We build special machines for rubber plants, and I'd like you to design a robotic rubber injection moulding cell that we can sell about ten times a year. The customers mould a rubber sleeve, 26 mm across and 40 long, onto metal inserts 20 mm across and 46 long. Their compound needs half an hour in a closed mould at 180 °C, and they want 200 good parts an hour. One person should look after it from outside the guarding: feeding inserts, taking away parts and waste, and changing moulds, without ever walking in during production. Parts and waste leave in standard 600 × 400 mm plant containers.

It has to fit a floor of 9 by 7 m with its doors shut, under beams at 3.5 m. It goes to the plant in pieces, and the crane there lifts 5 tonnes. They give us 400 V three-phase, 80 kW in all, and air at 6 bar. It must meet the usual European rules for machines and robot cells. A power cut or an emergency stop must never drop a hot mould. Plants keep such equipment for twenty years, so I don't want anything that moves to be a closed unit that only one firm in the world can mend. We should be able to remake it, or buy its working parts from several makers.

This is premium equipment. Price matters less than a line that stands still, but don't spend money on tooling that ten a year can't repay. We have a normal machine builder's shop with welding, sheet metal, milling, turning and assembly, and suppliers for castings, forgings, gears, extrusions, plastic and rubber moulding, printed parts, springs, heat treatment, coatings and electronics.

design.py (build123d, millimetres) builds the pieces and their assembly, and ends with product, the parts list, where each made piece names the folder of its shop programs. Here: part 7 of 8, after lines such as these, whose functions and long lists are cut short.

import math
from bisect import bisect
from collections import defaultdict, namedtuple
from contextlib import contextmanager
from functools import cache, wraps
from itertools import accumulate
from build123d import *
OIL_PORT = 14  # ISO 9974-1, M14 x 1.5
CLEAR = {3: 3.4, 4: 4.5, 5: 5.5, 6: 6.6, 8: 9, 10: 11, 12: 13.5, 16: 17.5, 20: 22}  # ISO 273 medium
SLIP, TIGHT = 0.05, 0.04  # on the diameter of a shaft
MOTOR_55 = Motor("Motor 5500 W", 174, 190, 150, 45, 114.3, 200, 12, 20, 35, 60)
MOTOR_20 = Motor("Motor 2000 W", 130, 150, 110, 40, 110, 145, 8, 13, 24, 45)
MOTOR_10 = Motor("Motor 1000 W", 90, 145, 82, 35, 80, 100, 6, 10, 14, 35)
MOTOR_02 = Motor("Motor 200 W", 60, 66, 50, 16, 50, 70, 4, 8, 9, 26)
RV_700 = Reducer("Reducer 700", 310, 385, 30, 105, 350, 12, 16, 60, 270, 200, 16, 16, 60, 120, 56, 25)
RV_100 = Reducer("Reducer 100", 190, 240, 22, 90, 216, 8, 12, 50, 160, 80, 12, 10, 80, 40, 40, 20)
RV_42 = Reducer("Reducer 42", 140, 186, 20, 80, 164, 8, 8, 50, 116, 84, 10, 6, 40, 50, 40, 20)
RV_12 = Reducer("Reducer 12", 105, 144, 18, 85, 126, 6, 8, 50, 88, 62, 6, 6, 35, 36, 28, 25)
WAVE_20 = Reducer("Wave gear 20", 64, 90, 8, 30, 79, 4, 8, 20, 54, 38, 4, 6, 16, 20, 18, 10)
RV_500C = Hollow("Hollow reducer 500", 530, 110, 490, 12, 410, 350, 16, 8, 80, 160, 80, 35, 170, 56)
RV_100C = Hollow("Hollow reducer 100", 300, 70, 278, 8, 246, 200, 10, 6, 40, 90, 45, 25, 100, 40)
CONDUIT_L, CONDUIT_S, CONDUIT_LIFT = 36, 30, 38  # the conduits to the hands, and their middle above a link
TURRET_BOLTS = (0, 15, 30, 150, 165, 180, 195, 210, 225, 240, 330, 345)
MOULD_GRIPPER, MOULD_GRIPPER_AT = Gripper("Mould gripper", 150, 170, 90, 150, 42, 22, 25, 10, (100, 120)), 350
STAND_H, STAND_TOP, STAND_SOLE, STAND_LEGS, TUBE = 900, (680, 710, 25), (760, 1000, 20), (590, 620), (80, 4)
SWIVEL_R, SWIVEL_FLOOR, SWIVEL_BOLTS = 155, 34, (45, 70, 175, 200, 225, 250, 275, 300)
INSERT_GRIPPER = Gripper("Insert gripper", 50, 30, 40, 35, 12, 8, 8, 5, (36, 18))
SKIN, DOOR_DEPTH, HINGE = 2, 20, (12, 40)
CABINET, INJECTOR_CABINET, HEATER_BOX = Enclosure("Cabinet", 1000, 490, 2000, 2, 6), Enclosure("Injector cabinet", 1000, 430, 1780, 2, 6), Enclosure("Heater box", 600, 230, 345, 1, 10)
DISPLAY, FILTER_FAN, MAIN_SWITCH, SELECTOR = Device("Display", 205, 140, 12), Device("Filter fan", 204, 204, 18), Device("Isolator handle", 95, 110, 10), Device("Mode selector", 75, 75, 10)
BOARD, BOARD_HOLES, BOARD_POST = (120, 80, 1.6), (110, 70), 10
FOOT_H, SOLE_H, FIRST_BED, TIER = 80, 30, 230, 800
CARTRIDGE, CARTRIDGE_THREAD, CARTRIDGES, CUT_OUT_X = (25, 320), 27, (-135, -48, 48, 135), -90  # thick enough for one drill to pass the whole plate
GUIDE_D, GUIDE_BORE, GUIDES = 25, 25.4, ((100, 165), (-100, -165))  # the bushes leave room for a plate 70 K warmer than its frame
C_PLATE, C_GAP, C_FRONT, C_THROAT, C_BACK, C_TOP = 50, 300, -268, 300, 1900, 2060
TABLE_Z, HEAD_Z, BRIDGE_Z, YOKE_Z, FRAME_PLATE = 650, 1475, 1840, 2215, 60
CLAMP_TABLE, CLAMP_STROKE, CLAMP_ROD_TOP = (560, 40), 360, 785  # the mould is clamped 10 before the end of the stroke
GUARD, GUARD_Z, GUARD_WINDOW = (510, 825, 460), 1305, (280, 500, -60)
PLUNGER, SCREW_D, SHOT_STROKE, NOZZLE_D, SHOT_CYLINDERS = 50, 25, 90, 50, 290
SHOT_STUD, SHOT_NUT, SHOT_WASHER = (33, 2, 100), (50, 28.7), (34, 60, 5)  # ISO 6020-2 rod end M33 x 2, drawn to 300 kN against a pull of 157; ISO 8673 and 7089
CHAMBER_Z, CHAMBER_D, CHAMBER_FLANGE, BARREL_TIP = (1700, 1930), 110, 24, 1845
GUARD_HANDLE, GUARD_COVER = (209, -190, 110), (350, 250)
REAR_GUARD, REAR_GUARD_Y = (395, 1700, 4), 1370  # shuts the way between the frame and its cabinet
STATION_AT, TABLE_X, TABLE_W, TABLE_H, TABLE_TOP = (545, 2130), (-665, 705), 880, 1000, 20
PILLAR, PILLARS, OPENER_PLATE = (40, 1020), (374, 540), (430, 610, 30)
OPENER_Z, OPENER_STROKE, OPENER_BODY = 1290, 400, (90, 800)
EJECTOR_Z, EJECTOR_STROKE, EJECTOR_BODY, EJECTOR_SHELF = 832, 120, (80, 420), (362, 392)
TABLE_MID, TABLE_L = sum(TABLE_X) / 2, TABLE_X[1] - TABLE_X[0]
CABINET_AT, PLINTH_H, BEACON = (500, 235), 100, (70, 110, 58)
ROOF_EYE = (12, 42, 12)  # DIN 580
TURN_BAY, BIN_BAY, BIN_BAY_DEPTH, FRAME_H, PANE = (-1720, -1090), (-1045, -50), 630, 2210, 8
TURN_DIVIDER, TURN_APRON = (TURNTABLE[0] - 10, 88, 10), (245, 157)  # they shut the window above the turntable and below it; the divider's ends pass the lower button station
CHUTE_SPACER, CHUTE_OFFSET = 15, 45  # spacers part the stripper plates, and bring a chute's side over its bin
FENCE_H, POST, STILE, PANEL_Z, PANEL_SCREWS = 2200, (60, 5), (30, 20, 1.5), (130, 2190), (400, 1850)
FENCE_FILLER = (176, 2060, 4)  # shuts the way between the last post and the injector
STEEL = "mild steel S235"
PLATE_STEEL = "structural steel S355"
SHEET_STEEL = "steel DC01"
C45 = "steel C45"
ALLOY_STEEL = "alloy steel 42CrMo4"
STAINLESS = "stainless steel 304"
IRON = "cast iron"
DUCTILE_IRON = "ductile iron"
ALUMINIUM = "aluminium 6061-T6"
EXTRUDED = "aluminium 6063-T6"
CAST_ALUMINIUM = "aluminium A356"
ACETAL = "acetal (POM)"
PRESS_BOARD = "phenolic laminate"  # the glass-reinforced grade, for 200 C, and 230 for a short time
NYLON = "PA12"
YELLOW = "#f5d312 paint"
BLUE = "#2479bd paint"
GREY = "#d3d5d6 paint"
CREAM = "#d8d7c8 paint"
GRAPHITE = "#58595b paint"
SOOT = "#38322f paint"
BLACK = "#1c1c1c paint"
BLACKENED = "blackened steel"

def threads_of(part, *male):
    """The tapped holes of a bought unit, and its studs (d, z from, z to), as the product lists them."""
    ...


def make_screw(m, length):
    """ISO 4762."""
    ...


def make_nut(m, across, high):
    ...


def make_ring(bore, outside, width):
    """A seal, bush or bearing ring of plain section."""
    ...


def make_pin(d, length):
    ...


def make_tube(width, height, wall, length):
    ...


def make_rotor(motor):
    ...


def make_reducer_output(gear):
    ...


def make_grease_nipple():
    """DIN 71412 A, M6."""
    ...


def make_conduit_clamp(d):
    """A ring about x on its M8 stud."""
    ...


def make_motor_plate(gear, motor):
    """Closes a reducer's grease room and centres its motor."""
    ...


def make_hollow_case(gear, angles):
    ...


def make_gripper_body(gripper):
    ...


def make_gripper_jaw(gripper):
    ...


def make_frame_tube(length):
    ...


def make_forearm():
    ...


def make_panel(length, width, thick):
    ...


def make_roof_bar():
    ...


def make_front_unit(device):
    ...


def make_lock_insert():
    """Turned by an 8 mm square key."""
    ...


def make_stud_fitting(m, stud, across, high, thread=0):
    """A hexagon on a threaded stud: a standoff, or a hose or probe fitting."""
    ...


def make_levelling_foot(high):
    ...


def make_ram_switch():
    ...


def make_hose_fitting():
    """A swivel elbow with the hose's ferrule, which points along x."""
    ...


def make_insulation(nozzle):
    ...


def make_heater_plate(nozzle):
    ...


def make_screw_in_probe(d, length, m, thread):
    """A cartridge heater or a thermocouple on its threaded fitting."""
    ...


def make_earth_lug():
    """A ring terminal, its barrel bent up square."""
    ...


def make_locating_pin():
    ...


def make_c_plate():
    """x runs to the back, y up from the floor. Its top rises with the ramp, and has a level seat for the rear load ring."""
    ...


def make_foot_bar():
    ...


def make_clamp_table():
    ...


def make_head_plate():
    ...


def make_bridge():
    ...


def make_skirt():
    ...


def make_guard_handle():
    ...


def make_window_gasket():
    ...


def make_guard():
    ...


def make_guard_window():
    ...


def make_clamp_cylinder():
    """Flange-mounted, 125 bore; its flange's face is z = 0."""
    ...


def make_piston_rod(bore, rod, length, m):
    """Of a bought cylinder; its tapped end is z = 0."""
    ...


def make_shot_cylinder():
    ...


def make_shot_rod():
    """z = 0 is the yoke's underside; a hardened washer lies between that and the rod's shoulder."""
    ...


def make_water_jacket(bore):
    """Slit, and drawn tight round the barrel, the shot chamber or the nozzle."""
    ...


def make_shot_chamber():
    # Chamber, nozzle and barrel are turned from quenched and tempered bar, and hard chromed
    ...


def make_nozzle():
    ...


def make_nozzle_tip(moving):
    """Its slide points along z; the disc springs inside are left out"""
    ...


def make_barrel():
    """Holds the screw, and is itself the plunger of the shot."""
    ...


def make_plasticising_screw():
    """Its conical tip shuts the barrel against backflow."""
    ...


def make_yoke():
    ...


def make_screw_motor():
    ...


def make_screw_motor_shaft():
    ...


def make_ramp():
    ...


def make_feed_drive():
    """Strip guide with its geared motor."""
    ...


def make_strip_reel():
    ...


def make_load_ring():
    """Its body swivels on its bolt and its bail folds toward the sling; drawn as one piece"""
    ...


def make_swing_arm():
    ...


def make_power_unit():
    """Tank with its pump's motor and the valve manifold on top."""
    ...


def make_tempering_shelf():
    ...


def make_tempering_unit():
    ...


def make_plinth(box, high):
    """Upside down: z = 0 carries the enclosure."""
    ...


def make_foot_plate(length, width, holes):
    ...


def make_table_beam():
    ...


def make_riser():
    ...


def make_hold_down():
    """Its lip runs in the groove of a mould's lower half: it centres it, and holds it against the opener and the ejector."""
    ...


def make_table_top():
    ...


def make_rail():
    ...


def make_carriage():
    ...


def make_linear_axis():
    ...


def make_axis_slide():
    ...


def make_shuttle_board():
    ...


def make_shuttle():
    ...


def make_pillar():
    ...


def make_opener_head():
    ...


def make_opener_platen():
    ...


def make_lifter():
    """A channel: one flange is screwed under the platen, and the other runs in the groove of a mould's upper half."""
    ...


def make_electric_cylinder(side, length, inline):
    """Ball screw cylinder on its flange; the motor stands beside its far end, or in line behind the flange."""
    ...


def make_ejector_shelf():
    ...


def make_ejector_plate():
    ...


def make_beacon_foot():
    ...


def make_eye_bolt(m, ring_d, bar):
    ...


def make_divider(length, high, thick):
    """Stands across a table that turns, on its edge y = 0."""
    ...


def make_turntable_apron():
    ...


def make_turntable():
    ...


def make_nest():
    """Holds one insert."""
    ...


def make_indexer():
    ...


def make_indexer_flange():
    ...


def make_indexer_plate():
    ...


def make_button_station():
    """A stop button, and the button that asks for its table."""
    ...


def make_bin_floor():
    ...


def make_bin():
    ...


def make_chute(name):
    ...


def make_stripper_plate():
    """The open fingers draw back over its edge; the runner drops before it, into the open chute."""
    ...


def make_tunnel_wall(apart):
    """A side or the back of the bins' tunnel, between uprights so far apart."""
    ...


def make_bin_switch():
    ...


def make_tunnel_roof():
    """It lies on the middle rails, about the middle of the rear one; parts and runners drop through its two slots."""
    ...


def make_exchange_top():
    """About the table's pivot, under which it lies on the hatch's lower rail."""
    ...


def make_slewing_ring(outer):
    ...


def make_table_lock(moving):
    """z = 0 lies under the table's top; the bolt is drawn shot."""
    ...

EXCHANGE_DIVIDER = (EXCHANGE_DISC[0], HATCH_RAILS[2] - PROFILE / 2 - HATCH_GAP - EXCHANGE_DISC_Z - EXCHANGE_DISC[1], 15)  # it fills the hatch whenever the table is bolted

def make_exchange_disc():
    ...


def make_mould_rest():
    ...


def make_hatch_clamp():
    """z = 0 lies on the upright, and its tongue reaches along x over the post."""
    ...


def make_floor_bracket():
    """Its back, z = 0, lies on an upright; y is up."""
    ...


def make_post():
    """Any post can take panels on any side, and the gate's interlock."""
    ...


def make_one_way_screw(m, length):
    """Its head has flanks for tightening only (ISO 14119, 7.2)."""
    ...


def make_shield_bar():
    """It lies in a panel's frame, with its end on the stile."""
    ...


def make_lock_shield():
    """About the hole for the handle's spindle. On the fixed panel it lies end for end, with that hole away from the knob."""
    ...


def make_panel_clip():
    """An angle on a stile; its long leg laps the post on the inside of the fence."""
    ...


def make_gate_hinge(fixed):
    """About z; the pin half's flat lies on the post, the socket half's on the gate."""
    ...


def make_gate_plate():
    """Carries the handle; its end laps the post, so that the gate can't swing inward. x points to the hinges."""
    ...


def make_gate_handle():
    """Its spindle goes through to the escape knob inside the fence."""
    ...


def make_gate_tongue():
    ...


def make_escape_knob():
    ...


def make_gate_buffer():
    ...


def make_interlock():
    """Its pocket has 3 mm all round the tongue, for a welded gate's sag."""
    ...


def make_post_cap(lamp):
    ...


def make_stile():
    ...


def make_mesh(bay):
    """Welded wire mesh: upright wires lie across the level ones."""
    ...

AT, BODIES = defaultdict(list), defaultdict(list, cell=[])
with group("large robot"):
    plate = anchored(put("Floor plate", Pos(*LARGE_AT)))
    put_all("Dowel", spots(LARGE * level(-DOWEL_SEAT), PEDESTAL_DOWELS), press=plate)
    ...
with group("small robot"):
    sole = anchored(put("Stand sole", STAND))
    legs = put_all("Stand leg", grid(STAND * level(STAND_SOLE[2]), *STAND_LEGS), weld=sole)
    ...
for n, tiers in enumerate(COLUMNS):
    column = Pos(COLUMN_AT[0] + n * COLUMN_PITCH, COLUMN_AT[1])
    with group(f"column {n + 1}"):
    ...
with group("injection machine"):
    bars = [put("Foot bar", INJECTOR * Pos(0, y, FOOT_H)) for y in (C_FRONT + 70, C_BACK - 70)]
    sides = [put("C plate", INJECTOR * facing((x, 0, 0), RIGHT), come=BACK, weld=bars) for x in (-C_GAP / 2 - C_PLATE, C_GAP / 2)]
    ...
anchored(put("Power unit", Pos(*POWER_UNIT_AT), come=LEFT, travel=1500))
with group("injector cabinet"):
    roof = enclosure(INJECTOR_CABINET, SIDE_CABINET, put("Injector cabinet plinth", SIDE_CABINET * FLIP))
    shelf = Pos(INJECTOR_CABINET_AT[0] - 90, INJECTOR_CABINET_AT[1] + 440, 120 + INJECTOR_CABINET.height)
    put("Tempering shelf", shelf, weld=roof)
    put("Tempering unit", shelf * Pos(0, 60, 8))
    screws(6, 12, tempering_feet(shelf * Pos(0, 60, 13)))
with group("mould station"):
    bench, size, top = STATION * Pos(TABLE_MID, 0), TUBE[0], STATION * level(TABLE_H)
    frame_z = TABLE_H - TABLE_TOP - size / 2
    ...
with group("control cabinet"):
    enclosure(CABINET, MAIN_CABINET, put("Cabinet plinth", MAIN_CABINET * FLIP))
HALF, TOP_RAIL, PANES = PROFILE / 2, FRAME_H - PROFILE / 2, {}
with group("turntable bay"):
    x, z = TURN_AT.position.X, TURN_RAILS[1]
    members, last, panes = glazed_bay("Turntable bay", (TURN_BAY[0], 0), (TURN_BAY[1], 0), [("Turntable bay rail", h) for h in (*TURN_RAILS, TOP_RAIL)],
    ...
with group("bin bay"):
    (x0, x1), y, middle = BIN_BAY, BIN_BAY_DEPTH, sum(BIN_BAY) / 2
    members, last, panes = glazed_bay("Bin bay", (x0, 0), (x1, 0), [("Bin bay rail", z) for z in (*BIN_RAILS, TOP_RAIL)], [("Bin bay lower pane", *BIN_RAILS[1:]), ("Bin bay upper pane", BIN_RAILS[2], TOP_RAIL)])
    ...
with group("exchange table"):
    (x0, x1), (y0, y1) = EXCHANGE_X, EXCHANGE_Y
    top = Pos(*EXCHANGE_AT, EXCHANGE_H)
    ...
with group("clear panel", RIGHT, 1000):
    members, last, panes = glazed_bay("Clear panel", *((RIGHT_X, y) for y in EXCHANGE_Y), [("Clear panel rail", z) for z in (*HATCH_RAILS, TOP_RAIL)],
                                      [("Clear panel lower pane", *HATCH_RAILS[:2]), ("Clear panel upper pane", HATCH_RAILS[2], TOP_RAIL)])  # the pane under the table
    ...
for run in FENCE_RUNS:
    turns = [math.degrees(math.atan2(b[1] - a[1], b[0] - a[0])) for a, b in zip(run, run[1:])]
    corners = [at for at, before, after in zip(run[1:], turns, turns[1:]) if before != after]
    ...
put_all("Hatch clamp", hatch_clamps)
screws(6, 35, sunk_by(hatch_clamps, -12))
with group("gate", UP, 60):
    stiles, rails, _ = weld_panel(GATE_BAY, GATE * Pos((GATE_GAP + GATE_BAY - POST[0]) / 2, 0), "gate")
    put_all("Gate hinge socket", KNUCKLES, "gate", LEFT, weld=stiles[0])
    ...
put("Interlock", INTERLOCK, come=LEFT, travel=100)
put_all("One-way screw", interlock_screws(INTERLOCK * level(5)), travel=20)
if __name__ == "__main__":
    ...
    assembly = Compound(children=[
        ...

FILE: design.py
        *[at * make_screw_in_probe(*CARTRIDGE, CARTRIDGE_THREAD, 16) for at in AT["Cartridge heater"]],  # Cartridge heater
        *[at * make_screw_in_probe(6, 64, 8, 10) for at in AT["Thermocouple"]],  # Thermocouple
        *[at * make_screw_in_probe(6, 64, 8, 10) for at in AT["Thermal cut-out"]],  # Thermal cut-out
        *[at * make_earth_lug() for at in AT["Earth lug"]],  # Earth lug
        *[at * make_foot_bar() for at in AT["Foot bar"]],  # Foot bar
        *[at * make_c_plate() for at in AT["C plate"]],  # C plate
        *[at * make_panel(C_GAP, 1800, 20) for at in AT["Frame back"]],  # Frame back
        *[at * make_panel(*REAR_GUARD) for at in AT["Rear guard"]],  # Rear guard
        *[at * make_panel(*FENCE_FILLER) for at in AT["Fence filler"]],  # Fence filler
        *[at * make_panel(480, GUARD_Z - TABLE_Z - CLAMP_TABLE[1], 4) for at in AT["Throat shield"]],  # Throat shield
        *[at * make_clamp_table() for at in AT["Clamp table"]],  # Clamp table
        *[at * make_head_plate() for at in AT["Head plate"]],  # Head plate
        *[at * make_bridge() for at in AT["Bridge"]],  # Bridge
        *[at * make_ramp() for at in AT["Ramp"]],  # Ramp
        *[at * make_pin(GUIDE_D, 560) for at in AT["Clamp guide rod"]],  # Clamp guide rod
        *[at * make_insulation(NOZZLE_D + 4) for at in AT["Nozzle insulation"]],  # Nozzle insulation
        *[at * make_heater_plate(NOZZLE_D + 4) for at in AT["Nozzle heater plate"]],  # Nozzle heater plate
        *[at * make_shot_chamber() for at in AT["Shot chamber"]],  # Shot chamber
        *[at * make_nozzle() for at in AT["Nozzle"]],  # Nozzle
        *[at * make_nozzle_tip(False) for at in AT["Nozzle tip"]],  # Nozzle tip
        *[at * make_nozzle_tip(True) for at in AT["Nozzle tip slide"]],  # Nozzle tip slide
        *[at * make_barrel() for at in AT["Barrel"]],  # Barrel
        *[at * make_yoke() for at in AT["Yoke"]],  # Yoke
        *[at * make_skirt() for at in AT["Skirt"]],  # Skirt
        *[at * make_guard() for at in AT["Guard"]],  # Guard
        *[at * make_panel(*GUARD_COVER, SKIN) for at in AT["Guard side cover"]],  # Guard side cover
        *[at * make_guard_window() for at in AT["Guard window"]],  # Guard window
        *[at * make_window_gasket() for at in AT["Window gasket"]],  # Window gasket
        *[at * make_guard_handle() for at in AT["Guard handle"]],  # Guard handle
        *[at * make_plinth(INJECTOR_CABINET, 120) for at in AT["Injector cabinet plinth"]],  # Injector cabinet plinth
        *[at * make_tempering_shelf() for at in AT["Tempering shelf"]],  # Tempering shelf
        *[at * make_clamp_cylinder() for at in AT["Clamp cylinder"]],  # Clamp cylinder
        *[at * make_piston_rod(125, 80, CLAMP_ROD_TOP - TABLE_Z + CLAMP_STROKE + 75, 20) for at in AT["Clamp piston rod"]],  # Clamp piston rod
        *[at * make_shot_cylinder() for at in AT["Shot cylinder"]],  # Shot cylinder
        *[at * make_shot_rod() for at in AT["Shot piston rod"]],  # Shot piston rod
        *[at * make_ring(*SHOT_WASHER) for at in AT["Rod washer"]],  # Rod washer
        *[at * make_nut(SHOT_STUD[0], *SHOT_NUT) for at in AT["Rod nut"]],  # Rod nut
        *[at * make_screw_motor() for at in AT["Screw motor"]],  # Screw motor
        *[at * make_screw_motor_shaft() for at in AT["Screw motor shaft"]],  # Screw motor shaft
        *[at * make_plasticising_screw() for at in AT["Plasticising screw"]],  # Plasticising screw
        *[at * make_feed_drive() for at in AT["Feed drive"]],  # Feed drive
        *[at * make_strip_reel() for at in AT["Strip reel"]],  # Strip reel
        *[at * make_load_ring() for at in AT["Lifting eye"]],  # Lifting eye
        *[at * make_swing_arm() for at in AT["Swing arm"]],  # Swing arm
        *[at * make_panel(200, 360, 3) for at in AT["Operator screen"]],  # Operator screen
        *[at * make_power_unit() for at in AT["Power unit"]],  # Power unit
        *[at * make_water_jacket(CHAMBER_D) for at in AT["Water jacket"]],  # Water jacket
        *[at * make_water_jacket(PLUNGER) for at in AT["Small water jacket"]],  # Small water jacket
        *[at * make_tempering_unit() for at in AT["Tempering unit"]],  # Tempering unit
        *[at * make_foot_plate(170, 100, 130) for at in AT["Table foot"]],  # Table foot
        *[at * make_frame_tube(TABLE_H - TABLE_TOP - TUBE[0] - 10) for at in AT["Table leg"]],  # Table leg
        *[at * make_frame_tube(TABLE_L - 2 * TUBE[0]) for at in AT["Table rail"]],  # Table rail
        *[at * make_frame_tube(TABLE_W - 2 * TUBE[0]) for at in AT["Table tie"]],  # Table tie
        *[at * make_table_beam() for at in AT["Table beam"]],  # Table beam
        *[at * make_ejector_shelf() for at in AT["Ejector shelf"]],  # Ejector shelf
        *[at * make_ejector_plate() for at in AT["Ejector plate"]],  # Ejector plate
        *[at * make_table_top() for at in AT["Table top"]],  # Table top
        *[at * make_shuttle() for at in AT["Shuttle"]],  # Shuttle
        *[at * make_shuttle_board() for at in AT["Shuttle board"]],  # Shuttle board
        *[at * make_pillar() for at in AT["Pillar"]],  # Pillar
        *[at * make_opener_head() for at in AT["Opener head"]],  # Opener head
        *[at * make_opener_platen() for at in AT["Opener platen"]],  # Opener platen
        *[at * make_riser() for at in AT["Riser"]],  # Riser
        *[at * make_hold_down() for at in AT["Hold-down"]],  # Hold-down
        *[at * make_lifter() for at in AT["Lifter"]],  # Lifter
        *[at * make_ring(PILLAR[0] + SLIP, PILLAR[0] + 10 + TIGHT, 60) for at in AT["Pillar bush"]],  # Pillar bush
        *[at * make_pin(6, 200) for at in AT["Ejector pin"]],  # Ejector pin
        *[at * make_rail() for at in AT["Guide rail"]],  # Guide rail
        *[at * make_carriage() for at in AT["Carriage"]],  # Carriage
        *[at * make_linear_axis() for at in AT["Shuttle axis"]],  # Shuttle axis
        *[at * make_axis_slide() for at in AT["Shuttle slide"]],  # Shuttle slide
        *[at * make_electric_cylinder(*OPENER_BODY, False) for at in AT["Opener cylinder"]],  # Opener cylinder
        *[at * make_piston_rod(60, 40, TABLE_H + PILLAR[1] - OPENER_Z + 50, 16) for at in AT["Opener rod"]],  # Opener rod
        *[at * make_electric_cylinder(*EJECTOR_BODY, True) for at in AT["Ejector cylinder"]],  # Ejector cylinder
        *[at * make_piston_rod(60, 40, 200, 16) for at in AT["Ejector rod"]],  # Ejector rod
        *[at * make_plinth(CABINET, PLINTH_H) for at in AT["Cabinet plinth"]],  # Cabinet plinth
        *[at * make_beacon_foot() for at in AT["Beacon"]],  # Beacon
        *[at * make_eye_bolt(*ROOF_EYE) for at in AT["Roof eye"]],  # Roof eye
        *[at * make_roof_bar() for at in AT["Roof bar"]],  # Roof bar
        *[at * make_ring(16, BEACON[0], BEACON[2]) for at in AT["Green beacon lamp"]],  # Green beacon lamp
        *[at * make_ring(16, BEACON[0], BEACON[2]) for at in AT["Amber beacon lamp"]],  # Amber beacon lamp
        *[at * make_ring(16, BEACON[0], BEACON[2]) for at in AT["Red beacon lamp"]],  # Red beacon lamp
        *[at * make_panel(*PANES["Turntable lower pane"], PANE) for at in AT["Turntable lower pane"]],  # Turntable lower pane
        *[at * make_panel(*PANES["Turntable upper pane"], PANE) for at in AT["Turntable upper pane"]],  # Turntable upper pane
        *[at * make_panel(*PANES["Bin bay lower pane"], PANE) for at in AT["Bin bay lower pane"]],  # Bin bay lower pane
        *[at * make_panel(*PANES["Bin bay upper pane"], PANE) for at in AT["Bin bay upper pane"]],  # Bin bay upper pane
        *[at * make_panel(*PANES["Clear panel lower pane"], PANE) for at in AT["Clear panel lower pane"]],  # Clear panel lower pane
        *[at * make_panel(*PANES["Clear panel upper pane"], PANE) for at in AT["Clear panel upper pane"]],  # Clear panel upper pane
        *[at * make_indexer_plate() for at in AT["Indexer plate"]],  # Indexer plate
        *[at * make_turntable() for at in AT["Turntable"]],  # Turntable
        *[at * make_nest() for at in AT["Nest"]],  # Nest
        *[at * make_divider(*TURN_DIVIDER) for at in AT["Turntable divider"]],  # Turntable divider
        *[at * make_turntable_apron() for at in AT["Turntable apron"]],  # Turntable apron
        *[at * make_indexer() for at in AT["Indexer"]],  # Indexer
        *[at * make_indexer_flange() for at in AT["Indexer flange"]],  # Indexer flange
        *[at * make_button_station() for at in AT["Stop station"]],  # Stop station
        *[at * make_bin_floor() for at in AT["Bin floor"]],  # Bin floor
        *[at * make_tunnel_wall(BIN_BAY_DEPTH) for at in AT["Bin tunnel side"]],  # Bin tunnel side
        *[at * make_tunnel_wall(BIN_BAY[1] - BIN_BAY[0]) for at in AT["Bin tunnel back"]],  # Bin tunnel back
        *[at * make_tunnel_roof() for at in AT["Bin tunnel roof"]],  # Bin tunnel roof
        *[at * make_bin_switch() for at in AT["Bin switch"]],  # Bin switch
        *[at * make_chute("Part chute") for at in AT["Part chute"]],  # Part chute
        *[at * make_chute("Runner chute") for at in AT["Runner chute"]],  # Runner chute
        *[at * make_stripper_plate() for at in AT["Stripper plate"]],  # Stripper plate
        *[at * make_floor_bracket() for at in AT["Floor bracket"]],  # Floor bracket
        *[at * make_ring(CLEAR[6], 20, CHUTE_SPACER) for at in AT["Chute spacer"]],  # Chute spacer
        *[at * make_bin() for at in AT["Green bin"]],  # Green bin
        *[at * make_bin() for at in AT["Red bin"]],  # Red bin
        *[at * make_exchange_top() for at in AT["Exchange top"]],  # Exchange top
        *[at * make_exchange_disc() for at in AT["Exchange disc"]],  # Exchange disc
        *[at * make_divider(*EXCHANGE_DIVIDER) for at in AT["Exchange divider"]],  # Exchange divider
        *[at * make_mould_rest() for at in AT["Mould rest"]],  # Mould rest
        *[at * make_slewing_ring(True) for at in AT["Slewing ring outer ring"]],  # Slewing ring outer ring
        *[at * make_slewing_ring(False) for at in AT["Slewing ring inner ring"]],  # Slewing ring inner ring
        *[at * make_table_lock(False) for at in AT["Table lock"]],  # Table lock
        *[at * make_table_lock(True) for at in AT["Table bolt"]],  # Table bolt
        *[at * make_hatch_clamp() for at in AT["Hatch clamp"]],  # Hatch clamp
        *[at * make_foot_plate(160, 72, 120) for at in AT["Anchor plate"]],  # Anchor plate

        *[at * make_post() for at in AT["Post"]],  # Post
        *[at * make_stile() for at in AT["Stile"]],  # Stile
        *[at * make_panel_clip() for at in AT["Panel clip"]],  # Panel clip
        *[at * make_post_cap(False) for at in AT["Post cap"]],  # Post cap
        *[at * make_post_cap(True) for at in AT["Post lamp"]],  # Post lamp
        *[at * make_tube(STILE[1], *STILE[1:], 320 - POST[0] - 2 * STILE[0]) for at in AT["Panel rail 320"]],  # Panel rail 320
        *[at * make_mesh(320) for at in AT["Mesh 320"]],  # Mesh 320
        *[at * make_tube(STILE[1], *STILE[1:], 540 - POST[0] - 2 * STILE[0]) for at in AT["Panel rail 540"]],  # Panel rail 540
        *[at * make_mesh(540) for at in AT["Mesh 540"]],  # Mesh 540
        *[at * make_tube(STILE[1], *STILE[1:], 680 - POST[0] - 2 * STILE[0]) for at in AT["Panel rail 680"]],  # Panel rail 680
        *[at * make_mesh(680) for at in AT["Mesh 680"]],  # Mesh 680
        *[at * make_tube(STILE[1], *STILE[1:], 1130 - POST[0] - 2 * STILE[0]) for at in AT["Panel rail 1130"]],  # Panel rail 1130
        *[at * make_mesh(1130) for at in AT["Mesh 1130"]],  # Mesh 1130
        *[at * make_tube(STILE[1], *STILE[1:], 1320 - POST[0] - 2 * STILE[0]) for at in AT["Panel rail 1320"]],  # Panel rail 1320
        *[at * make_mesh(1320) for at in AT["Mesh 1320"]],  # Mesh 1320
        *[at * make_tube(STILE[1], *STILE[1:], 1490 - POST[0] - 2 * STILE[0]) for at in AT["Panel rail 1490"]],  # Panel rail 1490
        *[at * make_mesh(1490) for at in AT["Mesh 1490"]],  # Mesh 1490
        *[at * make_tube(STILE[1], *STILE[1:], 1540 - POST[0] - 2 * STILE[0]) for at in AT["Panel rail 1540"]],  # Panel rail 1540
        *[at * make_mesh(1540) for at in AT["Mesh 1540"]],  # Mesh 1540
        *[at * make_gate_plate() for at in AT["Gate plate"]],  # Gate plate
        *[at * make_gate_hinge(True) for at in AT["Gate hinge pin"]],  # Gate hinge pin
        *[at * make_gate_hinge(False) for at in AT["Gate hinge socket"]],  # Gate hinge socket
        *[at * make_gate_handle() for at in AT["Gate handle"]],  # Gate handle
        *[at * make_gate_tongue() for at in AT["Gate tongue"]],  # Gate tongue
        *[at * make_escape_knob() for at in AT["Escape knob"]],  # Escape knob
        *[at * make_gate_buffer() for at in AT["Gate buffer"]],  # Gate buffer
        *[at * make_interlock() for at in AT["Interlock"]],  # Interlock
        *[at * make_one_way_screw(5, 12) for at in AT["One-way screw"]],  # One-way screw
        *[at * make_shield_bar() for at in AT["Shield bar"]],  # Shield bar
        *[at * make_lock_shield() for at in AT["Lock shield"]],  # Lock shield
        *[at * make_screw(3, 6) for at in AT["Screw M3x6"]],  # Screw M3x6
        *[at * make_screw(3, 20) for at in AT["Screw M3x20"]],  # Screw M3x20
        *[at * make_screw(4, 8) for at in AT["Screw M4x8"]],  # Screw M4x8
        *[at * make_screw(4, 12) for at in AT["Screw M4x12"]],  # Screw M4x12
        *[at * make_screw(4, 16) for at in AT["Screw M4x16"]],  # Screw M4x16
        *[at * make_screw(4, 20) for at in AT["Screw M4x20"]],  # Screw M4x20
        *[at * make_screw(4, 35) for at in AT["Screw M4x35"]],  # Screw M4x35
        *[at * make_screw(5, 12) for at in AT["Screw M5x12"]],  # Screw M5x12
        *[at * make_screw(5, 25) for at in AT["Screw M5x25"]],  # Screw M5x25
        *[at * make_screw(5, 35) for at in AT["Screw M5x35"]],  # Screw M5x35
        *[at * make_screw(6, 12) for at in AT["Screw M6x12"]],  # Screw M6x12
        *[at * make_screw(6, 20) for at in AT["Screw M6x20"]],  # Screw M6x20
        *[at * make_screw(6, 25) for at in AT["Screw M6x25"]],  # Screw M6x25
        *[at * make_screw(6, 35) for at in AT["Screw M6x35"]],  # Screw M6x35
        *[at * make_screw(6, 50) for at in AT["Screw M6x50"]],  # Screw M6x50
        *[at * make_screw(6, 80) for at in AT["Screw M6x80"]],  # Screw M6x80
        *[at * make_screw(8, 25) for at in AT["Screw M8x25"]],  # Screw M8x25
        *[at * make_screw(8, 35) for at in AT["Screw M8x35"]],  # Screw M8x35
        *[at * make_screw(8, 50) for at in AT["Screw M8x50"]],  # Screw M8x50
        *[at * make_screw(10, 25) for at in AT["Screw M10x25"]],  # Screw M10x25
        *[at * make_screw(10, 40) for at in AT["Screw M10x40"]],  # Screw M10x40
        *[at * make_screw(10, 70) for at in AT["Screw M10x70"]],  # Screw M10x70
        *[at * make_screw(12, 40) for at in AT["Screw M12x40"]],  # Screw M12x40
        *[at * make_screw(12, 60) for at in AT["Screw M12x60"]],  # Screw M12x60
        *[at * make_screw(12, 80) for at in AT["Screw M12x80"]],  # Screw M12x80
        *[at * make_screw(12, 100) for at in AT["Screw M12x100"]],  # Screw M12x100
        *[at * make_screw(16, 45) for at in AT["Screw M16x45"]],  # Screw M16x45
        *[at * make_screw(16, 60) for at in AT["Screw M16x60"]],  # Screw M16x60
        *[at * make_screw(16, 80) for at in AT["Screw M16x80"]],  # Screw M16x80
        *[at * make_screw(16, 140) for at in AT["Screw M16x140"]],  # Screw M16x140
        *[at * make_screw(20, 70) for at in AT["Screw M20x70"]],  # Screw M20x70
    ])

    product = {
        "name": "Multi-station rubber injection moulding cell",
        "yearly": 10,
        "pieces": {
            "Motor 5500 W stator": {"bought": "AC servo motor 5.5 kW 30 N m 5000 rpm, with 24 V brake and absolute encoder", "material": "steel", "finish": "black paint", "grams": 15400},
            "Motor 5500 W rotor": {"bought": "AC servo motor 5.5 kW 30 N m 5000 rpm, with 24 V brake and absolute encoder", "material": "steel", "finish": "steel", "grams": 7560, "threads": threads_of(make_rotor(MOTOR_55))},
            "Motor 5500 W brake": {"bought": "AC servo motor 5.5 kW 30 N m 5000 rpm, with 24 V brake and absolute encoder", "material": "steel", "finish": "black paint", "grams": 4200},
            "Motor 5500 W encoder": {"bought": "AC servo motor 5.5 kW 30 N m 5000 rpm, with 24 V brake and absolute encoder", "material": "PBT-GF30", "finish": "#d0202a plastic", "grams": 840},
            "Motor 2000 W stator": {"bought": "AC servo motor 2 kW 8 N m 5000 rpm, with 24 V brake and absolute encoder", "material": "steel", "finish": "black paint", "grams": 4950},
            "Motor 2000 W rotor": {"bought": "AC servo motor 2 kW 8 N m 5000 rpm, with 24 V brake and absolute encoder", "material": "steel", "finish": "steel", "grams": 2430, "threads": threads_of(make_rotor(MOTOR_20))},
            "Motor 2000 W brake": {"bought": "AC servo motor 2 kW 8 N m 5000 rpm, with 24 V brake and absolute encoder", "material": "steel", "finish": "black paint", "grams": 1350},
            "Motor 2000 W encoder": {"bought": "AC servo motor 2 kW 8 N m 5000 rpm, with 24 V brake and absolute encoder", "material": "PBT-GF30", "finish": "#d0202a plastic", "grams": 270},
            "Motor 1000 W stator": {"bought": "AC servo motor 1 kW 4 N m 5000 rpm, with 24 V brake and absolute encoder", "material": "steel", "finish": "black paint", "grams": 2475},
            "Motor 1000 W rotor": {"bought": "AC servo motor 1 kW 4 N m 5000 rpm, with 24 V brake and absolute encoder", "material": "steel", "finish": "steel", "grams": 1215, "threads": threads_of(make_rotor(MOTOR_10))},
            "Motor 1000 W brake": {"bought": "AC servo motor 1 kW 4 N m 5000 rpm, with 24 V brake and absolute encoder", "material": "steel", "finish": "black paint", "grams": 675},
            "Motor 1000 W encoder": {"bought": "AC servo motor 1 kW 4 N m 5000 rpm, with 24 V brake and absolute encoder", "material": "PBT-GF30", "finish": "#d0202a plastic", "grams": 135},
            "Motor 200 W stator": {"bought": "AC servo motor 200 W 0.64 N m 6000 rpm, with 24 V brake and absolute encoder", "material": "steel", "finish": "black paint", "grams": 660},
            "Motor 200 W rotor": {"bought": "AC servo motor 200 W 0.64 N m 6000 rpm, with 24 V brake and absolute encoder", "material": "steel", "finish": "steel", "grams": 324, "threads": threads_of(make_rotor(MOTOR_02))},
            "Motor 200 W brake": {"bought": "AC servo motor 200 W 0.64 N m 6000 rpm, with 24 V brake and absolute encoder", "material": "steel", "finish": "black paint", "grams": 180},
            "Motor 200 W encoder": {"bought": "AC servo motor 200 W 0.64 N m 6000 rpm, with 24 V brake and absolute encoder", "material": "PBT-GF30", "finish": "#d0202a plastic", "grams": 36},
            "Reducer 700 case": {"bought": "cycloidal reducer size 700, 214:1, 7000 N m, 17500 at peak, with main bearings and lip seal", "material": "steel", "finish": YELLOW, "grams": 33600},
            "Reducer 700 output": {"bought": "cycloidal reducer size 700, 214:1, 7000 N m, 17500 at peak, with main bearings and lip seal", "material": "steel", "finish": "blackened steel", "grams": 44000},
            "Reducer 700 O-ring": {"bought": "O-ring 288 x 2 NBR", "material": "rubber NBR", "finish": "black rubber", "grams": 3},
            "Reducer 700 input 35": {"bought": "cycloidal reducer size 700, 214:1, 7000 N m, 17500 at peak, with main bearings and lip seal", "material": "steel", "finish": "steel", "grams": 2400},
            "Motor plate 385x114": {"folder": "motor_plate_385x114", "material": STEEL, "finish": YELLOW, "threads": threads_of(make_motor_plate(RV_700, MOTOR_55))},
            "Reducer 100 case": {"bought": "cycloidal reducer size 100, 161:1, 1070 N m, 2690 at peak, with main bearings and lip seal", "material": "steel", "finish": YELLOW, "grams": 7140},
            "Reducer 100 output": {"bought": "cycloidal reducer size 100, 161:1, 1070 N m, 2690 at peak, with main bearings and lip seal", "material": "steel", "finish": "blackened steel", "grams": 9350, "threads": threads_of(make_reducer_output(RV_100))},
            "Reducer 100 O-ring": {"bought": "O-ring 173 x 2 NBR", "material": "rubber NBR", "finish": "black rubber", "grams": 3},
            "Reducer 100 input 24": {"bought": "cycloidal reducer size 100, 161:1, 1070 N m, 2690 at peak, with main bearings and lip seal", "material": "steel", "finish": "steel", "grams": 510},
            "Motor plate 240x110": {"folder": "motor_plate_240x110", "material": ALUMINIUM, "finish": YELLOW, "threads": threads_of(make_motor_plate(RV_100, MOTOR_20))},
            "Reducer 42 case": {"bought": "cycloidal reducer size 42, 81:1 on L4 and 126:1 on S3, 410 N m, 1020 at peak, with main bearings and lip seal", "material": "steel", "finish": YELLOW, "grams": 2730},
            "Reducer 42 output": {"bought": "cycloidal reducer size 42, 81:1 on L4 and 126:1 on S3, 410 N m, 1020 at peak, with main bearings and lip seal", "material": "steel", "finish": "blackened steel", "grams": 3575},
            "Reducer 42 O-ring": {"bought": "O-ring 126 x 2 NBR", "material": "rubber NBR", "finish": "black rubber", "grams": 3},
            "Reducer 42 input 24": {"bought": "cycloidal reducer size 42, 81:1 on L4 and 126:1 on S3, 410 N m, 1020 at peak, with main bearings and lip seal", "material": "steel", "finish": "steel", "grams": 195},
            "Motor plate 186x110": {"folder": "motor_plate_186x110", "material": ALUMINIUM, "finish": YELLOW, "threads": threads_of(make_motor_plate(RV_42, MOTOR_20))},
            "Reducer 42 input 14": {"bought": "cycloidal reducer size 42, 81:1 on L4 and 126:1 on S3, 410 N m, 1020 at peak, with main bearings and lip seal", "material": "steel", "finish": "steel", "grams": 195},
            "Motor plate 186x80": {"folder": "motor_plate_186x80", "material": ALUMINIUM, "finish": YELLOW, "threads": threads_of(make_motor_plate(RV_42, MOTOR_10))},
            "Reducer 12 case": {"bought": "cycloidal reducer size 12, 65:1, with main bearings and lip seal", "material": "steel", "finish": YELLOW, "grams": 1470},
            "Reducer 12 output": {"bought": "cycloidal reducer size 12, 65:1, with main bearings and lip seal", "material": "steel", "finish": "blackened steel", "grams": 1925},
            "Reducer 12 O-ring": {"bought": "O-ring 94.5 x 2 NBR", "material": "rubber NBR", "finish": "black rubber", "grams": 3},
            "Reducer 12 input 14": {"bought": "cycloidal reducer size 12, 65:1, with main bearings and lip seal", "material": "steel", "finish": "steel", "grams": 120},
            "Motor plate 144x80": {"folder": "motor_plate_144x80", "material": ALUMINIUM, "finish": YELLOW, "threads": threads_of(make_motor_plate(RV_12, MOTOR_10))},
            "Wave gear 20 case": {"bought": "strain wave reducer size 20, 80:1 on S5 and 50:1 on S6, with crossed roller bearing; on S5 closed, its input shaft in two sealed ball bearings", "material": "steel", "finish": YELLOW, "grams": 378},
            "Wave gear 20 output": {"bought": "strain wave reducer size 20, 80:1 on S5 and 50:1 on S6, with crossed roller bearing; on S5 closed, its input shaft in two sealed ball bearings", "material": "steel", "finish": "blackened steel", "grams": 495},
            "Wave gear 20 O-ring": {"bought": "O-ring 57 x 2 NBR", "material": "rubber NBR", "finish": "black rubber", "grams": 3},
            "Wave gear 20 input 9": {"bought": "strain wave reducer size 20, 80:1 on S5 and 50:1 on S6, with crossed roller bearing; on S5 closed, its input shaft in two sealed ball bearings", "material": "steel", "finish": "steel", "grams": 27},
            "Motor plate 90x50": {"folder": "motor_plate_90x50", "material": ALUMINIUM, "finish": YELLOW, "threads": threads_of(make_motor_plate(WAVE_20, MOTOR_02))},
            "Wave gear 20 input shaft": {"bought": "strain wave reducer size 20, 80:1 on S5 and 50:1 on S6, with crossed roller bearing; on S5 closed, its input shaft in two sealed ball bearings", "material": "steel", "finish": "steel", "grams": 60},
            "Wave gear 20 input cover": {"bought": "strain wave reducer size 20, 80:1 on S5 and 50:1 on S6, with crossed roller bearing; on S5 closed, its input shaft in two sealed ball bearings", "material": "steel", "finish": "steel", "grams": 130},
            "Hollow reducer 500 case": {"bought": "hollow cycloidal reducer size 500, 34:1, with centre gear, pinion and main bearings", "material": "steel", "finish": "blackened steel", "grams": 52500, "threads": threads_of(make_hollow_case(RV_500C, TURRET_BOLTS))},
            "Hollow reducer 500 output": {"bought": "hollow cycloidal reducer size 500, 34:1, with centre gear, pinion and main bearings", "material": "steel", "finish": "blackened steel", "grams": 60000},
            "Hollow reducer 500 centre gear": {"bought": "hollow cycloidal reducer size 500, 34:1, with centre gear, pinion and main bearings", "material": "steel", "finish": "steel", "grams": 10625},
            "Hollow reducer 500 pinion": {"bought": "hollow cycloidal reducer size 500, 34:1, with centre gear, pinion and main bearings", "material": "steel", "finish": "steel", "grams": 800},
            "Hollow reducer 500 O-ring": {"bought": "O-ring 426 x 2 NBR", "material": "rubber NBR", "finish": "black rubber", "grams": 4},
            "Hollow reducer 500 lip seal": {"bought": "sprung lip seal for a 90 shaft in a 110 bore, 12 wide, NBR", "material": "rubber NBR", "finish": "black rubber", "grams": 45},
            "Hollow reducer 100 case": {"bought": "hollow cycloidal reducer size 100, 34:1, with centre gear, pinion and main bearings", "material": "steel", "finish": "blackened steel", "grams": 9240, "threads": threads_of(make_hollow_case(RV_100C, SWIVEL_BOLTS))},
            "Hollow reducer 100 output": {"bought": "hollow cycloidal reducer size 100, 34:1, with centre gear, pinion and main bearings", "material": "steel", "finish": "blackened steel", "grams": 10560},
            "Hollow reducer 100 centre gear": {"bought": "hollow cycloidal reducer size 100, 34:1, with centre gear, pinion and main bearings", "material": "steel", "finish": "steel", "grams": 1870},
            "Hollow reducer 100 pinion": {"bought": "hollow cycloidal reducer size 100, 34:1, with centre gear, pinion and main bearings", "material": "steel", "finish": "steel", "grams": 330},
            "Hollow reducer 100 O-ring": {"bought": "O-ring 262 x 2 NBR", "material": "rubber NBR", "finish": "black rubber", "grams": 3},
            "Hollow reducer 100 lip seal": {"bought": "sprung lip seal for a 55 shaft in a 75 bore, 12 wide, NBR", "material": "rubber NBR", "finish": "black rubber", "grams": 30},
            "Grease nipple": {"bought": "straight cone-headed lubricating nipple with M6 stud", "material": "steel", "finish": "zinc steel", "grams": 3, "threads": threads_of(make_grease_nipple(), (6, 0, -5.5))},
            "Dowel": {"bought": "hardened dowel pin 12 x 32", "material": "steel", "finish": "steel", "grams": 28},
            "Conduit clamp": {"bought": "conduit holder 36 mm with M8 stud", "material": "PA6-GF30", "finish": "black plastic", "grams": 70, "threads": threads_of(make_conduit_clamp(CONDUIT_L), (8, 8, -10))},
            "Floor plate": {"folder": "floor_plate", "material": STEEL, "finish": BLUE},
            "Pedestal": {"folder": "pedestal", "material": IRON, "finish": GRAPHITE},
            "Turret": {"folder": "turret", "material": DUCTILE_IRON, "finish": YELLOW},
            "Lower arm": {"folder": "lower_arm", "material": DUCTILE_IRON, "finish": YELLOW},
            "Crank": {"folder": "crank", "material": IRON, "finish": YELLOW},
            "Upper arm": {"folder": "upper_arm", "material": CAST_ALUMINIUM, "finish": YELLOW},
            "Elbow plate": {"folder": "elbow_plate", "material": CAST_ALUMINIUM, "finish": YELLOW},
            "Drive rod": {"folder": "drive_rod", "material": CAST_ALUMINIUM, "finish": YELLOW},
            "Rear rod": {"folder": "rear_rod", "material": CAST_ALUMINIUM, "finish": YELLOW},
            "Front rod": {"folder": "front_rod", "material": CAST_ALUMINIUM, "finish": YELLOW},
            "Wrist": {"folder": "wrist", "material": CAST_ALUMINIUM, "finish": YELLOW},
            "Wrist cap": {"folder": "wrist_cap", "material": ACETAL, "finish": "black plastic"},
            "Rod pin": {"folder": "rod_pin", "material": ALLOY_STEEL, "finish": BLACKENED},
            "Rod bearing outer ring": {"bought": "sealed double-row taper roller bearing 40 x 80 x 55", "material": "bearing steel 100Cr6", "finish": "steel", "grams": 500},
            "Rod bearing inner ring": {"bought": "sealed double-row taper roller bearing 40 x 80 x 55", "material": "bearing steel 100Cr6", "finish": "steel", "grams": 600},
            "Crank pin": {"folder": "crank_pin", "material": ALLOY_STEEL, "finish": BLACKENED},
            "Crank bearing outer ring": {"bought": "sealed double-row taper roller bearing 60 x 110 x 78", "material": "bearing steel 100Cr6", "finish": "steel", "grams": 1200},
            "Crank bearing inner ring": {"bought": "sealed double-row taper roller bearing 60 x 110 x 78", "material": "bearing steel 100Cr6", "finish": "steel", "grams": 1600},
            "Taper bearing outer ring": {"bought": "taper roller bearing 30214, 70 x 125 x 26, greased, with sealing ring", "material": "bearing steel 100Cr6", "finish": "steel", "grams": 450},
            "Taper bearing inner ring": {"bought": "taper roller bearing 30214, 70 x 125 x 26, greased, with sealing ring", "material": "bearing steel 100Cr6", "finish": "steel", "grams": 800},
            "Elbow pin": {"folder": "elbow_pin", "material": ALLOY_STEEL, "finish": BLACKENED},
            "Wrist pin": {"folder": "wrist_pin", "material": ALLOY_STEEL, "finish": BLACKENED},
            "Pin cap": {"folder": "pin_cap", "material": C45, "finish": BLACKENED},
            "Fork sleeve": {"folder": "fork_sleeve", "material": C45, "finish": BLACKENED},
            "Cone spacer": {"folder": "cone_spacer", "material": C45, "finish": BLACKENED},
            "Tool flange": {"folder": "tool_flange", "material": C45, "finish": BLACKENED},
            "Hand post": {"folder": "hand_post", "material": ALUMINIUM, "finish": "aluminium"},
            "Large flange pin": {"bought": "hardened dowel pin 10 x 20", "material": "steel", "finish": "steel", "grams": 12},
            "Hand beam": {"folder": "hand_beam", "material": ALUMINIUM, "finish": BLACK},
            "Hand rib": {"folder": "hand_rib", "material": ALUMINIUM, "finish": BLACK},
            "Heat shield": {"folder": "heat_shield", "material": ALUMINIUM, "finish": CREAM},
            "Tine": {"folder": "tine", "material": STAINLESS, "finish": "stainless steel"},
            "Claw": {"folder": "claw", "material": STEEL, "finish": BLACK},
            "Claw bar": {"folder": "claw_bar", "material": PLATE_STEEL, "finish": BLACKENED},
            "Large controller": {"bought": "large robot servo controller 400 V 15 kVA, with amplifiers, brake outputs, two-channel stop inputs and safety-rated zone limits", "material": "steel", "finish": "#3c3c3e paint", "grams": 114000},
            "Large controller door": {"bought": "large robot servo controller 400 V 15 kVA, with amplifiers, brake outputs, two-channel stop inputs and safety-rated zone limits", "material": "steel", "finish": CREAM, "grams": 6000},
            "Small controller": {"bought": "small robot servo controller 400 V 3 kVA, with amplifiers, brake outputs, two-channel stop inputs and safety-rated zone limits", "material": "steel", "finish": "#3c3c3e paint", "grams": 38000},
            "Small controller door": {"bought": "small robot servo controller 400 V 3 kVA, with amplifiers, brake outputs, two-channel stop inputs and safety-rated zone limits", "material": "steel", "finish": CREAM, "grams": 2000},
            "Air service unit": {"bought": "air service unit 6 bar: lockable hand valve, filter regulator and 24 V dump valve", "material": "aluminium", "finish": "#8d8e90 paint", "grams": 2200},
            "Valve island": {"bought": "valve island, four bistable 5/2 solenoid valves 24 V 1 W, with check valve in the supply", "material": "aluminium", "finish": "aluminium", "grams": 600},
            "Mould gripper body": {"bought": "wide parallel gripper, two 40 mm air cylinders a jaw, 42 mm a jaw, 1500 N at 6 bar, with spring-applied rod locks that hold without air", "material": "aluminium", "finish": "dark grey paint", "grams": 5200, "threads": threads_of(make_gripper_body(MOULD_GRIPPER))},
            "Mould gripper jaw": {"bought": "wide parallel gripper, two 40 mm air cylinders a jaw, 42 mm a jaw, 1500 N at 6 bar, with spring-applied rod locks that hold without air", "material": "steel", "finish": "steel", "grams": 1700, "threads": threads_of(make_gripper_jaw(MOULD_GRIPPER))},
            "Stand sole": {"folder": "stand_sole", "material": STEEL, "finish": BLUE},
            "Stand leg": {"folder": "stand_leg", "material": STEEL, "finish": BLUE},
            "Stand apron": {"folder": "stand_apron", "material": STEEL, "finish": BLUE},
            "Stand shelf": {"folder": "stand_shelf", "material": STEEL, "finish": BLUE},
            "Stand top": {"folder": "stand_top", "material": STEEL, "finish": SOOT},
            "Base": {"folder": "base", "material": IRON, "finish": GRAPHITE},
            "Swivel": {"folder": "swivel", "material": DUCTILE_IRON, "finish": YELLOW},
            "Small arm": {"folder": "small_arm", "material": IRON, "finish": YELLOW},
            "Elbow housing": {"folder": "elbow_housing", "material": CAST_ALUMINIUM, "finish": YELLOW},
            "Forearm": {"folder": "forearm", "material": CAST_ALUMINIUM, "finish": YELLOW, "threads": threads_of(make_forearm())},
            "Wrist housing": {"folder": "wrist_housing", "material": CAST_ALUMINIUM, "finish": YELLOW},
            "Belt plate": {"folder": "belt_plate", "material": STEEL, "finish": BLACKENED},
            "Belt cover": {"folder": "belt_cover", "material": NYLON, "finish": YELLOW},
            "Wrist cover": {"folder": "wrist_cover", "material": NYLON, "finish": YELLOW},
            "Trunnion": {"folder": "trunnion", "material": C45, "finish": BLACKENED},
            "Small flange": {"folder": "small_flange", "material": C45, "finish": BLACKENED},
            "Tool post": {"folder": "tool_post", "material": ALUMINIUM, "finish": "aluminium"},
            "Small flange pin": {"bought": "hardened dowel pin 6 x 14", "material": "steel", "finish": "steel", "grams": 3},
            "Tool plate": {"folder": "tool_plate", "material": ALUMINIUM, "finish": "aluminium"},
            "Finger": {"folder": "finger", "material": ALUMINIUM, "finish": "aluminium"},
            "Motor pulley": {"bought": "timing pulley HTD 5M, 20 teeth, keyed bore 9", "material": "aluminium", "finish": "aluminium", "grams": 28},
            "Wrist pulley": {"bought": "timing pulley HTD 5M, 24 teeth, keyed bore 9", "material": "aluminium", "finish": "aluminium", "grams": 90},
            "Belt": {"bought": "timing belt HTD 5M, 12 wide, 520 long", "material": "rubber", "finish": "black rubber", "grams": 25},
            "Support bearing outer ring": {"bought": "sealed ball bearing 6906, 30 x 47 x 9", "material": "bearing steel 100Cr6", "finish": "steel", "grams": 28},
            "Support bearing inner ring": {"bought": "sealed ball bearing 6906, 30 x 47 x 9", "material": "bearing steel 100Cr6", "finish": "steel", "grams": 22},
            "Finger pad": {"folder": "finger_pad", "material": STAINLESS, "finish": "stainless steel"},
            "Insert gripper body": {"bought": "parallel gripper, 16 mm air cylinders, 12 mm a jaw, 120 N at 6 bar", "material": "aluminium", "finish": "dark grey paint", "grams": 330, "threads": threads_of(make_gripper_body(INSERT_GRIPPER))},
            "Insert gripper jaw": {"bought": "parallel gripper, 16 mm air cylinders, 12 mm a jaw, 120 N at 6 bar", "material": "steel", "finish": "steel", "grams": 90, "threads": threads_of(make_gripper_jaw(INSERT_GRIPPER))},
            "Cabinet floor": {"folder": "cabinet_floor", "material": SHEET_STEEL, "finish": GREY},
            "Cabinet roof": {"folder": "cabinet_roof", "material": SHEET_STEEL, "finish": "#e8e9e8 paint"},
            "Cabinet shell": {"folder": "cabinet_shell", "material": SHEET_STEEL, "finish": GREY},
            "Cabinet back plate": {"folder": "cabinet_back_plate", "material": STEEL, "finish": GREY},
            "Cabinet keeper": {"folder": "cabinet_keeper", "material": STEEL, "finish": GREY},
            "Cabinet door": {"folder": "cabinet_door", "material": SHEET_STEEL, "finish": GREY},
            "Cabinet left door": {"folder": "cabinet_left_door", "material": SHEET_STEEL, "finish": GREY},
            "Injector cabinet floor": {"folder": "injector_cabinet_floor", "material": SHEET_STEEL, "finish": GREY},
            "Injector cabinet roof": {"folder": "injector_cabinet_roof", "material": SHEET_STEEL, "finish": "#e8e9e8 paint"},
            "Injector cabinet shell": {"folder": "injector_cabinet_shell", "material": SHEET_STEEL, "finish": GREY},
            "Injector cabinet back plate": {"folder": "injector_cabinet_back_plate", "material": STEEL, "finish": GREY},
            "Injector cabinet keeper": {"folder": "injector_cabinet_keeper", "material": STEEL, "finish": GREY},
            "Injector cabinet door": {"folder": "injector_cabinet_door", "material": SHEET_STEEL, "finish": GREY},
            "Injector cabinet left door": {"folder": "injector_cabinet_left_door", "material": SHEET_STEEL, "finish": GREY},
            "Heater box floor": {"folder": "heater_box_floor", "material": SHEET_STEEL, "finish": CREAM},
            "Heater box roof": {"folder": "heater_box_roof", "material": SHEET_STEEL, "finish": "#e8e9e8 paint"},
            "Heater box shell": {"folder": "heater_box_shell", "material": SHEET_STEEL, "finish": CREAM},
            "Heater box back plate": {"folder": "heater_box_back_plate", "material": ALUMINIUM, "finish": "aluminium"},
            "Heater box keeper": {"folder": "heater_box_keeper", "material": STEEL, "finish": CREAM},
            "Heater box door": {"folder": "heater_box_door", "material": SHEET_STEEL, "finish": CREAM},
            "Hinge pin half": {"bought": "weld-on cabinet hinge 80 mm with 90 degree stop", "material": "steel", "finish": GREY, "grams": 230},
            "Hinge socket half": {"bought": "weld-on cabinet hinge 80 mm with 90 degree stop", "material": "steel", "finish": GREY, "grams": 140},
            "Isolator": {"bought": "load break switch 400 V 125 A, three poles", "material": "PA6-GF30 V0", "finish": "grey plastic", "grams": 1200},
            "Breaker block": {"bought": "circuit breaker block 400 V, six three-pole ways to 32 A", "material": "PA6-GF30 V0", "finish": "grey plastic", "grams": 2200},
            "Feeder breaker": {"bought": "moulded case circuit breaker 400 V 100 A", "material": "PA6-GF30 V0", "finish": "grey plastic", "grams": 2000},
            "Safety contactor": {"bought": "safety contactor 400 V 125 A (80 A of motors), coil 24 V", "material": "PA6-GF30 V0", "finish": "grey plastic", "grams": 1800},
            "Power supply": {"bought": "power supply 400 V to 24 V 20 A", "material": "PA6-GF30 V0", "finish": "grey plastic", "grams": 1200},
            "PLC": {"bought": "PLC 24 V with fieldbus, thermocouple inputs and 64 I/O", "material": "PA6-GF30 V0", "finish": "grey plastic", "grams": 3000},
            "Safety controller": {"bought": "two-channel safety controller 24 V", "material": "PA6-GF30 V0", "finish": "grey plastic", "grams": 700},
            "Terminal row": {"bought": "row of terminals on 35 mm rail, 400 V 125 A, with earth bar", "material": "PA6-GF30 V0", "finish": "grey plastic", "grams": 1600},
            "Heater relay": {"bought": "three-channel solid state relay 400 V 20 A on heat sink, input 24 V", "material": "PA6-GF30 V0", "finish": "grey plastic", "grams": 900},
            "Servo amplifier": {"bought": "servo amplifier 400 V 6 A, 18 A at peak, with encoder input, brake output, fieldbus, safe torque off and safely limited torque", "material": "aluminium", "finish": "grey plastic", "grams": 2200},
            "Fuse block": {"bought": "six fuse holders with 10 A fuses 10 x 38, 400 V", "material": "PA6-GF30 V0", "finish": "grey plastic", "grams": 380},
            "Display": {"bought": "touch panel 7 inch 24 V 10 W", "material": "PC-ABS V0", "finish": "#3a3d42 plastic", "grams": 900, "threads": threads_of(make_front_unit(DISPLAY))},
            "Filter fan": {"bought": "filter fan 204 mm 24 V 8 W", "material": "PC-ABS V0", "finish": "#dcdcd2 plastic", "grams": 800, "threads": threads_of(make_front_unit(FILTER_FAN))},
            "Isolator handle": {"bought": "door handle of the load break switch, lockable", "material": "PC-ABS V0", "finish": "#b8babd plastic", "grams": 350, "threads": threads_of(make_front_unit(MAIN_SWITCH))},
            "Mode selector": {"bought": "rotary cam switch 24 V, three positions", "material": "PC-ABS V0", "finish": "#4a4d55 plastic", "grams": 160, "threads": threads_of(make_front_unit(SELECTOR))},
            "Display glass": {"bought": "touch panel 7 inch 24 V 10 W", "material": "glass", "finish": "#c9d2d8 plastic", "grams": 34},
            "Start button": {"bought": "lit push button 22 mm 24 V, 1 NO", "material": "PA6-GF30", "finish": "white plastic", "grams": 40, "threads": [{"male": True, "d": 22, "pitch": 1.5, "from": [0, 0, 0], "to": [0, 0, -40]}]},
            "Reset button": {"bought": "push button 22 mm 24 V, 1 NO", "material": "PA6-GF30", "finish": "black plastic", "grams": 40, "threads": [{"male": True, "d": 22, "pitch": 1.5, "from": [0, 0, 0], "to": [0, 0, -40]}]},
            "Stop button": {"bought": "emergency stop button 22 mm, twist release, 2 NC", "material": "PA6-GF30", "finish": "#c0281e plastic", "grams": 40, "threads": [{"male": True, "d": 22, "pitch": 1.5, "from": [0, 0, 0], "to": [0, 0, -40]}]},
            "Door lock": {"bought": "quarter-turn cabinet lock 22 mm", "material": "PA6-GF30", "finish": "dark grey plastic", "grams": 20, "threads": [{"male": True, "d": 22, "pitch": 1.5, "from": [0, 0, 0], "to": [0, 0, -40]}]},
            "Lock insert": {"bought": "quarter-turn cabinet lock 22 mm", "material": "steel", "finish": "zinc steel", "grams": 40, "threads": threads_of(make_lock_insert())},
            "Lock cam": {"bought": "straight cam 43 mm for a quarter-turn lock", "material": "steel", "finish": "zinc steel", "grams": 26},
            "Grommet": {"bought": "open grommet for a 70 mm hole in 2 mm sheet", "material": "rubber EPDM", "finish": "black rubber", "grams": 16},
            "Supply entry": {"bought": "cable entry seal IP54 with strain relief, for a 70 mm hole and two cables", "material": "rubber EPDM", "finish": "black rubber", "grams": 50},
            "Lead entry": {"bought": "cable entry seal IP54 with strain relief, for a 70 mm hole and eighteen leads", "material": "rubber EPDM", "finish": "black rubber", "grams": 50},
            "Door lip": {"folder": "door_lip", "material": SHEET_STEEL, "finish": GREY},
            "Panel nut": {"bought": "panel nut M22 x 1.5", "material": "PA6-GF30", "finish": "black plastic", "grams": 2, "threads": [{"male": False, "d": 22, "pitch": 1.5, "from": [0, 0, 0], "to": [0, 0, 6]}]},
            "Standoff": {"bought": "hexagon standoff M3 x 10, male and female", "material": "brass C360", "finish": "brass", "grams": 2, "threads": threads_of(make_stud_fitting(3, 6, 5.5, BOARD_POST, 3), (3, 0, -6))},
            "Hose fitting": {"bought": "swivel elbow hose fitting M14 x 1.5, ISO 9974-2 with captive FKM seal, 315 bar", "material": "steel", "finish": "zinc steel", "grams": 200, "threads": threads_of(make_hose_fitting(), (OIL_PORT, 0, -12))},
            "Levelling foot": {"bought": "levelling foot M20, base 120 with two fixing holes, 2500 kg", "material": "steel", "finish": "#4a6f92 paint", "grams": 2900, "threads": threads_of(make_levelling_foot(FOOT_H), (20, FOOT_H, FOOT_H + 28))},
            "Heater board": {"folder": "heater_board", "material": "FR4", "finish": "green"},
            "Box post": {"folder": "box_post", "material": EXTRUDED, "finish": "aluminium"},
            "Turntable bay upright": {"folder": "turntable_bay_upright", "material": EXTRUDED, "finish": "aluminium"},
            "Turntable bay rail": {"folder": "turntable_bay_rail", "material": EXTRUDED, "finish": "aluminium"},
            "Turntable arm": {"folder": "turntable_arm", "material": EXTRUDED, "finish": "aluminium"},
            "Turntable leg": {"folder": "turntable_leg", "material": EXTRUDED, "finish": "aluminium"},
            "Bin bay upright": {"folder": "bin_bay_upright", "material": EXTRUDED, "finish": "aluminium"},
            "Bin bay rail": {"folder": "bin_bay_rail", "material": EXTRUDED, "finish": "aluminium"},
            "Bin bay leg": {"folder": "bin_bay_leg", "material": EXTRUDED, "finish": "aluminium"},
            "Exchange leg": {"folder": "exchange_leg", "material": EXTRUDED, "finish": "aluminium"},
            "Exchange cross rail": {"folder": "exchange_cross_rail", "material": EXTRUDED, "finish": "aluminium"},
            "Clear panel upright": {"folder": "clear_panel_upright", "material": EXTRUDED, "finish": "aluminium"},
            "Clear panel rail": {"folder": "clear_panel_rail", "material": EXTRUDED, "finish": "aluminium"},
            "Column sole": {"folder": "column_sole", "material": PLATE_STEEL, "finish": BLUE},
            "Tall press side": {"folder": "tall_press_side", "material": PLATE_STEEL, "finish": BLUE},
            "Short press side": {"folder": "short_press_side", "material": PLATE_STEEL, "finish": BLUE},
            "Ram switch": {"bought": "inductive proximity switch 24 V, 8 mm range, to 120 C, on a holder with M8 stud", "material": "stainless steel 304", "finish": "black plastic", "grams": 180, "threads": threads_of(make_ram_switch(), (8, 0, -12))},
            "Press bed": {"folder": "press_bed", "material": PLATE_STEEL, "finish": BLUE},
            "Crosshead": {"folder": "crosshead", "material": PLATE_STEEL, "finish": BLUE},
            "Gland": {"folder": "gland", "material": C45, "finish": BLUE},
            "Press cylinder": {"folder": "press_cylinder", "material": C45, "finish": BLUE},
            "Press piston": {"folder": "press_piston", "material": C45, "finish": "chrome"},
            "Ram plate": {"folder": "ram_plate", "material": PLATE_STEEL, "finish": BLACKENED},
            "Press guide rod": {"bought": "hardened and ground guide shaft 25 h6 x 220", "material": "steel", "finish": "chrome", "grams": 840},
            "Insulation": {"folder": "insulation", "material": PRESS_BOARD, "finish": "#cfc3a8 plastic"},
            "Heater plate": {"folder": "heater_plate", "material": C45, "finish": BLACKENED},
            "Lower mould half": {"folder": "lower_mould_half", "material": ALLOY_STEEL, "finish": BLACKENED},
            "Upper mould half": {"folder": "upper_mould_half", "material": ALLOY_STEEL, "finish": BLACKENED},
            "Beam dowel": {"bought": "hardened pull dowel 25 x 80", "material": "steel", "finish": "steel", "grams": 300},
            "Mould pin": {"bought": "hardened dowel pin 16 x 50", "material": "steel", "finish": "steel", "grams": 78},
            "Sprue bush": {"bought": "hardened sprue bush 20 x 80, head 38, bore tapered from 6 to 10", "material": "steel", "finish": "steel", "grams": 270},
            "Locating pin": {"bought": "hardened locating pin 16 x 22 with short land, taper nose and M8 stud", "material": "steel", "finish": "steel", "grams": 34, "threads": threads_of(make_locating_pin(), (8, 0, -9))},
            "Guide bush": {"bought": "self-lubricating bronze bush 25.4 x 32 x 60", "material": "sintered bronze", "finish": "bronze", "grams": 150},
            "Rod seal": {"bought": "hydraulic rod seal 90 x 105 x 10, polyurethane u-cup, 400 bar", "material": "rubber AU (polyurethane)", "finish": "blue", "grams": 22},
